Hello,

We run screening labs and need a clear, single-use assay plate with 384 wells: 500,000 a year, at 0.90 euro or less each, sterile in a pouch. People and robots fill the wells from above, cover or seal them, shake them, spin them, and read them with visible light passing vertically through sample and floor.

Each well must take 100 µL with at least 2 mm of dry wall above it. The reader's beam is 2.5 mm across. Samples are water-based, but 70% ethanol and dilute bleach touch the plate briefly. It works between 4 and 50 °C and may weigh 75 g empty.

It must fit our ANSI/SLAS equipment: footprint 127.76 x 85.48 mm, ±0.25; height 14.35 mm; a foot flange 2.41 mm high with 1.27 mm or more of flat ledge, except where the robot grips; wells at 4.5 mm pitch, A1 centred 12.13 mm from the left and 8.99 mm from the back. Our lids suit bodies of 122.5 to 124.5 by 80.5 to 82.3 mm, reach 6.5 mm down, and have two corners cut for 6 mm, 45-degree chamfers at the column 1 end. They must not go on backwards. Adhesive film must close each well separately.

Robot fingers 18 mm wide squeeze the middles of the long sides, at the full footprint width, with up to 20 N. They need 5 mm of face height. We stack filled plates 15 high, sometimes on other makers' plates with any top in the range above, and nothing may touch the underside of the wells. Full plates are spun at 800 g, standing on the foot alone.

A clean-room plastics moulder will make it. They run plain two-plate tools, have no valve gates, and have nobody to spare for assembly.

Regards

---

## What the equipment fixes, and the loads

Footprint, height, flange, pitch and A1 are given. An array centred in the footprint puts A1 at (127.76 − 23 x 4.5)/2 = 12.13 mm and (85.48 − 15 x 4.5)/2 = 8.99 mm, so the array can sit centred in the foot. Well shape, floor, border and material remain open.

I design a little above the brief: 110 µL a well, 26 N of grip and 1,000 g. The samples weigh 384 x 0.11 = 42 g and the plate comes to 64 g, so a full plate weighs 106 g, or 1.04 N. At 1,000 g that is 1,040 N through the foot. The bottom plate of 15 carries 14 x 1.04 = 14.6 N.

## The choices that shape it

| Choice | Taken | Alternative | Why the alternative loses |
|---|---|---|---|
| Well section | Square, 3.7 mm mouth | Round, 3.7 mm | Same depth and taper hold 111 µL to the brim; 100 µL leaves 1 mm dry, not 2 |
| Floor | Moulded with the wells | Clear film bonded to an open frame | A second piece, a joint that can leak, and a bonding step that the moulder has nobody for |
| Border round the wells | Hollow, ribbed | Solid | Filling it adds 18 cm³, or 19 g: 83 g against 75 |
| Gate | Centre of the underside | Edge of the foot, at one end | 135 mm to the far corner instead of 77, and a scar on a locating face |

## Fitting the sample into a 4.5 mm pitch

A 3.7 mm mouth leaves 0.8 mm dividers. The wells are 11.5 mm deep and taper 1 degree a side, so that their pins release. The floor is 3.3 mm wide and the dividers thicken to 1.2 mm there. Upright corners are R0.5, against liquid wicking up them.

Mean area is about 12.0 mm², and 12.0 x 11.5 gives 138 µL to the brim. At 100 µL, 2.9 mm of wall stays dry; at 110 µL, 2.2 mm.

The remaining height, 14.35 − 11.5 = 2.85 mm, divides into a 1.35 mm floor and 1.5 mm of air beneath it. The floor's inside edge stays crisp: a 0.4 mm fillet would cut the flat to 2.5 mm, the beam's own width.

## Hanging the well block from its border

The block hangs from a 1.2 mm deck inside a 1.2 mm wall. Deck and divider tops lie in one plane, so film bonds round every mouth.

Eleven ribs on each long side and two at each end tie block to wall. Each lines up with a divider, so force enters a web and not a well face. Ordinary ribs are 0.9 mm thick at the deck and 0.69 mm at the lower edge.

In the spin, the ribs' combined section is about 255 mm². If they took all of the 1,040 N, mean shear would be 4.1 MPa. The peaks at the end ribs' roots matter more. I estimate 19 MPa with some friction under the foot and 31 MPa with none, against about 40 MPa at break. Rib roots are therefore R0.3, and the inside corners at foot and deck R0.4. This needs a spin test.

## Finger faces below the lid

A 2.41 mm flange is too low for the fingers. At the middle of each long side it rises to 6.1 mm over a length of 21 mm. The lid's skirt ends at 14.35 − 6.5 = 7.85 mm, which leaves 1.75 mm.

These faces are hollow behind a wall of about 1.5 mm. The middle rib, 1.2 mm thick at the deck, runs out to prop them. Take the wall as a pin-ended strip 3.8 mm high, ignoring the roof above it, with 26 N spread along it. Unpropped over 17.3 mm it could see up to 42 MPa, about the stress at break. Propped into two 8.1 mm spans it sees about 9 MPa.

The body measures 123.84 x 81.56 mm at the top and 124.26 x 81.98 mm at its root, inside the lid's range throughout. Two 6 mm chamfers mark the column 1 end; the other corners are R1.8. A reversed lid meets corners standing about 3.5 mm beyond its cuts, less the lid's play, and rides high.

## Stacking on any standard plate

The foot is hollow and drops 1.1 mm over the plate below. Sixteen tapered lugs inside it leave 124.76 x 82.48 mm, so the largest top enters with 0.26 and 0.18 mm of total play, even if its corners are square. Inside corners parallel to the foot's R3.18 would be R1.98 and foul square ones by up to 0.4 mm, so they are R0.6. Pushed hard into one, a square top rides at most 0.08 mm up the R0.4 under the ledge. The foot's wall is 0.63 mm thick at these corners. In the spin, 1,040 N round 420 mm of foot is 2.5 N/mm; borne on one edge of that wall, with friction of 0.3, it gives 4 MPa of squeeze and 24 MPa of bending. That makes 28 MPa, against about 40 MPa at break, and the spin test must cover these corners too. The smallest top can shift 0.99 mm sideways and leave the ledge on one side; the lower edges of all but the middle rib, level with the ledge, still carry the plate.

A guard rim round the block lies in the same plane, 0.4 mm below the floors. The floors therefore clear both the plate below and its film.

## One material, one shot

| Piece | Material | Process | What it asks of the shape |
|---|---|---|---|
| Plate | Medical crystal polystyrene, clear | Injection moulding, then drilling off the gate stub | Straight pull, 0.5 to 1 degree of draft, even walls, hollow border |
| Pouch | Bought film | Heat sealing | No sharp corners; the foot's are R3.18 |

Polypropylene is hazy and shrinks more, which is awkward over 103.5 mm of well centres. Cyclic olefin is clear into the ultraviolet, which nobody here needs, and costs several times as much. Polystyrene is clear, cheap, stable at 50 °C, and shrinks about 0.5%.

The tool parts at the foot. The moving half carries 384 pins, because the plate shrinks onto them; a stripper plate forming the top face pushes it off, so no ejector marks the sealing lands. The fixed half forms the underside; it and the pins' ends are polished where they form the floors.

One hot nozzle feeds the middle crossing of the block, with no runner to scrap. Melt passes from the 1.35 mm floor into dividers that thin upwards. Without a valve gate a stub remains. It is drilled off into a dimple 2.1 mm across and 0.63 mm deep, the shape of a 118-degree drill point. The dimple fits between four floors and stays 0.9 mm outside their light beams.

At an estimated 30 s a cycle, 500,000 plates take about 4,200 hours: one cavity on one press.

## From press to pouch

1. Mould; a robot takes the plate out.
2. Cool it flat, drill off the stub in a jig with the wells down and under suction, and blow it with ionised air.
3. Inspect by camera for short dividers, flash and haze.
4. Seal in the pouch, box and irradiate.

Nothing is joined.

## Check against the brief

| Target | Verdict |
|---|---|
| 100 µL, 2 mm dry | Met: 2.9 mm |
| 2.5 mm beam | Met: 3.3 mm flat floor |
| 75 g | Met: about 61 cm³ x 1.05 = 64 g |
| Footprint ±0.25 mm | Nominally met. Draft narrows the finger faces to 85.27 mm at their top, leaving 0.04 mm for moulding spread: to be measured |
| Height, flange, ledge | Met nominally: 14.35, 2.41 and 1.31 mm flat. The ledge is only 0.04 mm over its minimum, so it too must be measured |
| Pitch and A1 | Met nominally; shrinkage to be measured |
| Lid, one way only | Met |
| Film closes each well | One plane, 0.8 mm lands; bond to be tested |
| Fingers, 20 N | Faces met: 21 x 6.1 mm. Strength met for an even load, 9 MPa at 26 N; not yet shown for a finger bearing low |
| Stack of 15, undersides untouched | Nominally met on our own plates and on any top in the range, square corners included: 14.6 N against 20 N allowed; 0.4 mm clear. The largest top has 0.18 mm of play across, less than the footprint's 0.25 mm tolerance: measure the foot inside, and cut the lugs back if it binds |
| 800 g spin on the foot | To be tested |
| Shaking | Not shown: try 100 µL a well at the labs' own shaker speeds, for spilling and mixing |
| 4 to 50 °C | Met: rated −20 to 60 °C; polystyrene softens at about 90 °C |
| Ethanol, bleach | Brief contact only; to be tested under load |
| Sterile in a pouch | To be tested: radiation dose and pouch seal |
| 500,000 a year, no assembly | Met on the estimated cycle; stub removal remains a jig step |
| 0.90 euro | Not costed. Polystyrene, a single moulding and no runner serve it; press time, drilling, pouch and irradiation must be priced before release |

One point of the grip stays open: the prop stops 1.5 mm above the bench, and the face's draft makes a finger bear low first, so a hard pinch can bruise the prop's lower corner. The stress there must be worked out before release; if it is too high, the prop must reach down to 1.1 mm, level with the other ribs.

Weak spots I accept: the solid divider crossings, 2.1 mm across at the floor, cool more slowly than the walls. Ketones and aromatic solvents attack the plate, and it cannot be autoclaved.

design.py (build123d, millimetres) builds the pieces and their assembly, and ends with product, the parts list, where each made piece names the folder of its shop programs. Its other words: bodies: what moves as one, the first standing still; order: each copy with the way it comes from, and how far; carries: the load of its use; yearly: how many are made in a year; spec: the ratings, loads, sizes and flows of such a product.

FILE: design.py
"""384-well clear assay plate, 0.11 mL a well: one polystyrene moulding, A1 at the back left."""
from math import radians, tan

from build123d import *


# Foot: ANSI/SLAS 1 footprint, ANSI/SLAS 3 short flange
LENGTH, WIDTH, FOOT_R = 127.76, 85.48, 3.18
FLANGE_H, LEDGE = 2.41, 1.75
RAISED_L, RAISED_H = 21, 6.1  # gripper faces at the middle of the long sides
RAISED_WALL = 1.5

# Body: ANSI/SLAS 2 height; takes a standard lid, which the chamfers key
HEIGHT = 14.35
BODY_L, BODY_W = LENGTH - 2 * LEDGE, WIDTH - 2 * LEDGE
CHAMFER, BODY_R, EDGE_R = 6, 1.8, 0.3
WALL, DRAFT = 1.2, 1
INSIDE_R, NOOK_R = 0.4, 0.8  # inside corners, level and upright
DECK_Z = HEIGHT - WALL  # underside of the deck
STACK_Z = 1.1  # underside of the ledge, ribs and guard rim, which rest on the plate below
STACK_R = 0.6  # upright corners inside the foot, tight enough for a square SBS top; they leave 0.63 of wall

# Wells: ANSI/SLAS 4, centred, so that A1 lies 12.13 from the left and 8.99 from the back
COLUMNS, ROWS, PITCH = 24, 16, 4.5
MOUTH = 3.7
WELL_R = 0.5  # corners, against wicking
WELL_DEPTH = 11.5  # 138 microlitres to the brim, 110 in use
FLOOR = 1.35  # flat optical floor, 1.5 clear of the bench and 0.4 of the plate below
FLOOR_Z = HEIGHT - WELL_DEPTH
WINDOW_Z = FLOOR_Z - FLOOR
FIELD_L, FIELD_W = (COLUMNS - 1) * PITCH + MOUTH, (ROWS - 1) * PITCH + MOUTH
RIM_SLOPE = 20  # inner face of the guard rim round the windows
DIMPLE_D, DIMPLE_H = 2.1, 0.63  # sinks the gate's scar, under the middle crossing and between its four windows

# Ribs from the well block to the wall, each in line with a divider
RIB, RIB_DRAFT, ROOT_R = 0.9, 0.5, 0.3  # thickness at the deck, 0.69 at the lower edge
PROP, PROP_Z = 1.2, 1.5  # thickness and lower edge of the middle rib, which takes the gripper's pinch
RIB_PITCH = 2 * PITCH
SIDE_RIBS = [i * RIB_PITCH for i in range(-5, 6) if i]
END_RIBS = {-1: (-RIB_PITCH, RIB_PITCH), 1: (-2 * RIB_PITCH, 2 * RIB_PITCH)}  # left pair, right pair
END_RIB_L = (BODY_L - WALL) / 2
HOLLOW_L = 2 * (RIB_PITCH + DECK_Z * tan(radians(RIB_DRAFT))) - RIB  # behind the raised flanges, flush with the ribs at their ends

# Lugs inside the foot: they leave 124.76 x 82.48 for the largest SBS top, 124.5 x 82.3
LUG_R, LUG_TIP_R, LUG_PROUD = 0.6, 0.45, 0.3  # tapered, as a lead-in
LUG_INSET = WALL + LUG_PROUD - LUG_R
SIDE_LUGS = [i * RIB_PITCH for i in (-5, -2, 2, 5)]
END_LUGS = [-30, -RIB_PITCH, RIB_PITCH, 30]

UPRIGHT = (Align.CENTER, Align.CENTER, Align.MIN)


def hanging(length, width, top, bottom, taper, corner_r=0):
    """A block that narrows from its size at top down to bottom: a well, the well block or a rib."""
    with BuildPart() as block:
        with BuildSketch(Plane.XY.offset(top)):
            Rectangle(length, width)
        extrude(amount=bottom - top)
        draft(block.faces().filter_by(Axis.Z, reverse=True), Plane.XY.offset(top), -taper)
        if corner_r:
            fillet(block.edges().group_by(Axis.Z)[1], corner_r)
    return block.part


def inside_corners(part):
    """The sharp concave edges of a part."""
    normals = {}
    for face in part.faces():
        for edge in face.edges():
            normals.setdefault(edge, []).append(face.normal_at(edge @ 0.5))
    return [edge for edge, (a, b) in normals.items() if a.get_angle(b) > 10 and part.is_inside(edge @ 0.5 + (a - b) * 0.02)]


def make_plate():
    with BuildPart() as plate:
        # Flange, and its raised middle
        with BuildSketch():
            RectangleRounded(LENGTH, WIDTH, FOOT_R)
        extrude(amount=FLANGE_H, taper=DRAFT)
        with BuildSketch():
            Rectangle(RAISED_L, WIDTH)
        extrude(amount=RAISED_H, taper=DRAFT)

        # Body, chamfered at the column 1 end; 1.3 of the flange stays flat beside its root
        with BuildSketch(Plane.XY.offset(FLANGE_H)) as body:
            Rectangle(BODY_L, BODY_W)
            chamfer(body.vertices().group_by(Axis.X)[0], CHAMFER)
            fillet(body.vertices().group_by(Axis.X)[-1], BODY_R)
        extrude(amount=HEIGHT - FLANGE_H, taper=DRAFT)
        fillet(inside_corners(plate.part), INSIDE_R)
        fillet(plate.edges().group_by(Axis.Z)[-1], EDGE_R)

        # All three are hollow from below
        with BuildSketch():
            RectangleRounded(LENGTH - 2 * WALL, WIDTH - 2 * WALL, STACK_R)
        extrude(amount=STACK_Z, taper=DRAFT, mode=Mode.SUBTRACT)
        fillet(inside_corners(plate.part), INSIDE_R)
        with BuildSketch():
            RectangleRounded(HOLLOW_L, WIDTH - 2 * RAISED_WALL, NOOK_R)
        extrude(amount=RAISED_H - WALL, taper=RIB_DRAFT, mode=Mode.SUBTRACT)
        with BuildSketch(Plane.XY.offset(STACK_Z)) as room:
            add(body.sketch_local)
            offset(amount=-WALL)
            fillet(room.vertices().group_by(Axis.X)[0] + room.vertices().group_by(Axis.X)[1], NOOK_R)
        extrude(amount=DECK_Z - STACK_Z, taper=DRAFT, mode=Mode.SUBTRACT)

        # Well block, hung from the deck
        add(hanging(FIELD_L + 2 * WALL, FIELD_W + 2 * WALL, HEIGHT, STACK_Z, DRAFT, WELL_R + WALL))
        fillet(plate.edges().filter_by_position(Axis.Z, DECK_Z - INSIDE_R, DECK_Z + INSIDE_R), INSIDE_R)

        # Ribs, whose lower edges carry the plate on the smallest SBS top
        with Locations([(x, 0) for x in SIDE_RIBS]):
            add(hanging(RIB, BODY_W - WALL, DECK_Z, STACK_Z, RIB_DRAFT))
        with Locations([(end * END_RIB_L / 2, y) for end, ys in END_RIBS.items() for y in ys]):
            add(hanging(END_RIB_L, RIB, DECK_Z, STACK_Z, RIB_DRAFT))

        # The middle rib runs on through the hollow of both raised flanges, and props them
        add(hanging(PROP, BODY_W - WALL, DECK_Z, PROP_Z, RIB_DRAFT))
        prop = hanging(PROP, WIDTH - RAISED_WALL, DECK_Z, PROP_Z, RIB_DRAFT)
        add(prop.split(Plane.XY.offset(RAISED_H - WALL), Keep.BOTTOM))
        fillet(inside_corners(plate.part), ROOT_R)

        # Stacking lugs, sunk in the foot's wall
        for side in (-1, 1):
            along_side = [(x, side * (WIDTH / 2 - LUG_INSET)) for x in SIDE_LUGS]
            along_end = [(side * (LENGTH / 2 - LUG_INSET), y) for y in END_LUGS]
            with Locations(along_side + along_end):
                Cone(LUG_TIP_R, LUG_R, STACK_Z, align=UPRIGHT)

        # The windows lie back inside a guard rim, and the gate's scar behind them
        with BuildSketch(Plane.XY.offset(WINDOW_Z)):
            RectangleRounded(FIELD_L, FIELD_W, WELL_R)
        extrude(amount=STACK_Z - WINDOW_Z, taper=-RIM_SLOPE, mode=Mode.SUBTRACT)
        with Locations((0, 0, WINDOW_Z)):
            Cone(DIMPLE_D / 2, 0, DIMPLE_H, align=UPRIGHT, mode=Mode.SUBTRACT)

        # Wells; the floors keep a crisp edge, so that all of each is flat to read through
        with GridLocations(PITCH, PITCH, COLUMNS, ROWS):
            add(hanging(MOUTH, MOUTH, HEIGHT, FLOOR_Z, DRAFT, WELL_R), mode=Mode.SUBTRACT)
    return plate.part


if __name__ == "__main__":
    assembly = Compound(children=[
        Location() * make_plate(),  # Plate-1
    ])

GRAMS, FILL_GRAMS = 64, 42  # the plate, and 110 microlitres in every well
RCF = 1000  # spin-down, standing on its foot alone
WEIGHT = round(GRAMS * 9.81e-3, 2)  # newtons, empty
GRIP_AT = [0, -WIDTH / 2, RAISED_H / 2]

product = {
    "name": "384-well clear assay plate, 0.11 mL",
    "yearly": 500000,
    "pieces": {"Plate": {"folder": "plate", "material": "PS medical", "finish": "clear"}},  # sold irradiated in a pouch, both left out
    "bodies": {"plate": ["Plate-1"]},
    "order": [{"put": ["Plate-1"]}],
    "carries": [{"on": ["Plate-1"], "newtons": 20}],  # 19 full plates stacked on it
    "spec": {
        "size": [LENGTH, WIDTH, HEIGHT],
        "grams": GRAMS,
        "mates": [["Plate-1", "SBS plate"], ["Plate-1", "SBS top"], ["Plate-1", "wells 384"]],
        "wetted": ["Plate-1"],
        "meets": ["water", "ethanol", "bleach"],  # 70% ethanol and dilute bleach, briefly
        "range_c": [-20, 60],
        "rcf": RCF,
        "loads": [
            {"on": "Plate-1", "newtons": 26, "way": [0, 1, 0], "at": GRIP_AT},  # one of a gripper's two opposed fingers
            {"on": "Plate-1", "newtons": round((GRAMS + FILL_GRAMS) * 9.81e-3 * RCF), "way": [0, 0, -1]},  # full, in the centrifuge
        ],
        "acts": [
            {"act": "plate grip", "mate": "gripper", "grip": "Plate-1", "at": GRIP_AT,
             "by": ["stiffness of the walls and ribs"], "curve": [[0, 0], [0.05, 15]], "source": "worked"},
            {"act": "lift", "mate": "bench", "grip": "Plate-1", "at": GRIP_AT,
             "by": ["weight"], "curve": [[0, 0], [0.1, WEIGHT], [30, WEIGHT]], "source": "worked"},
            {"act": "plate in nest", "mate": "SBS nest", "grip": "Plate-1", "at": GRIP_AT,
             "by": ["the nest's spring on the flange"], "curve": [[0, 0], [1, 5], [FLANGE_H, 3]], "source": "usual values"},
            {"act": "plate lid", "mate": "SBS lid", "hold": "Plate-1", "at": [0, -BODY_W / 2, HEIGHT],
             "by": ["weight of the lid"], "curve": [[0, 0.2], [6.5, 0.2]], "source": "worked"},
            {"act": "seal peel", "mate": "sealing film", "hold": "Plate-1", "at": [BODY_L / 2, -BODY_W / 2, HEIGHT],
             "by": ["adhesive"], "curve": [[0, 0], [5, 12], [15, 7], [115, 7], [BODY_L, 0]], "source": "usual values"},
        ],
    },
}
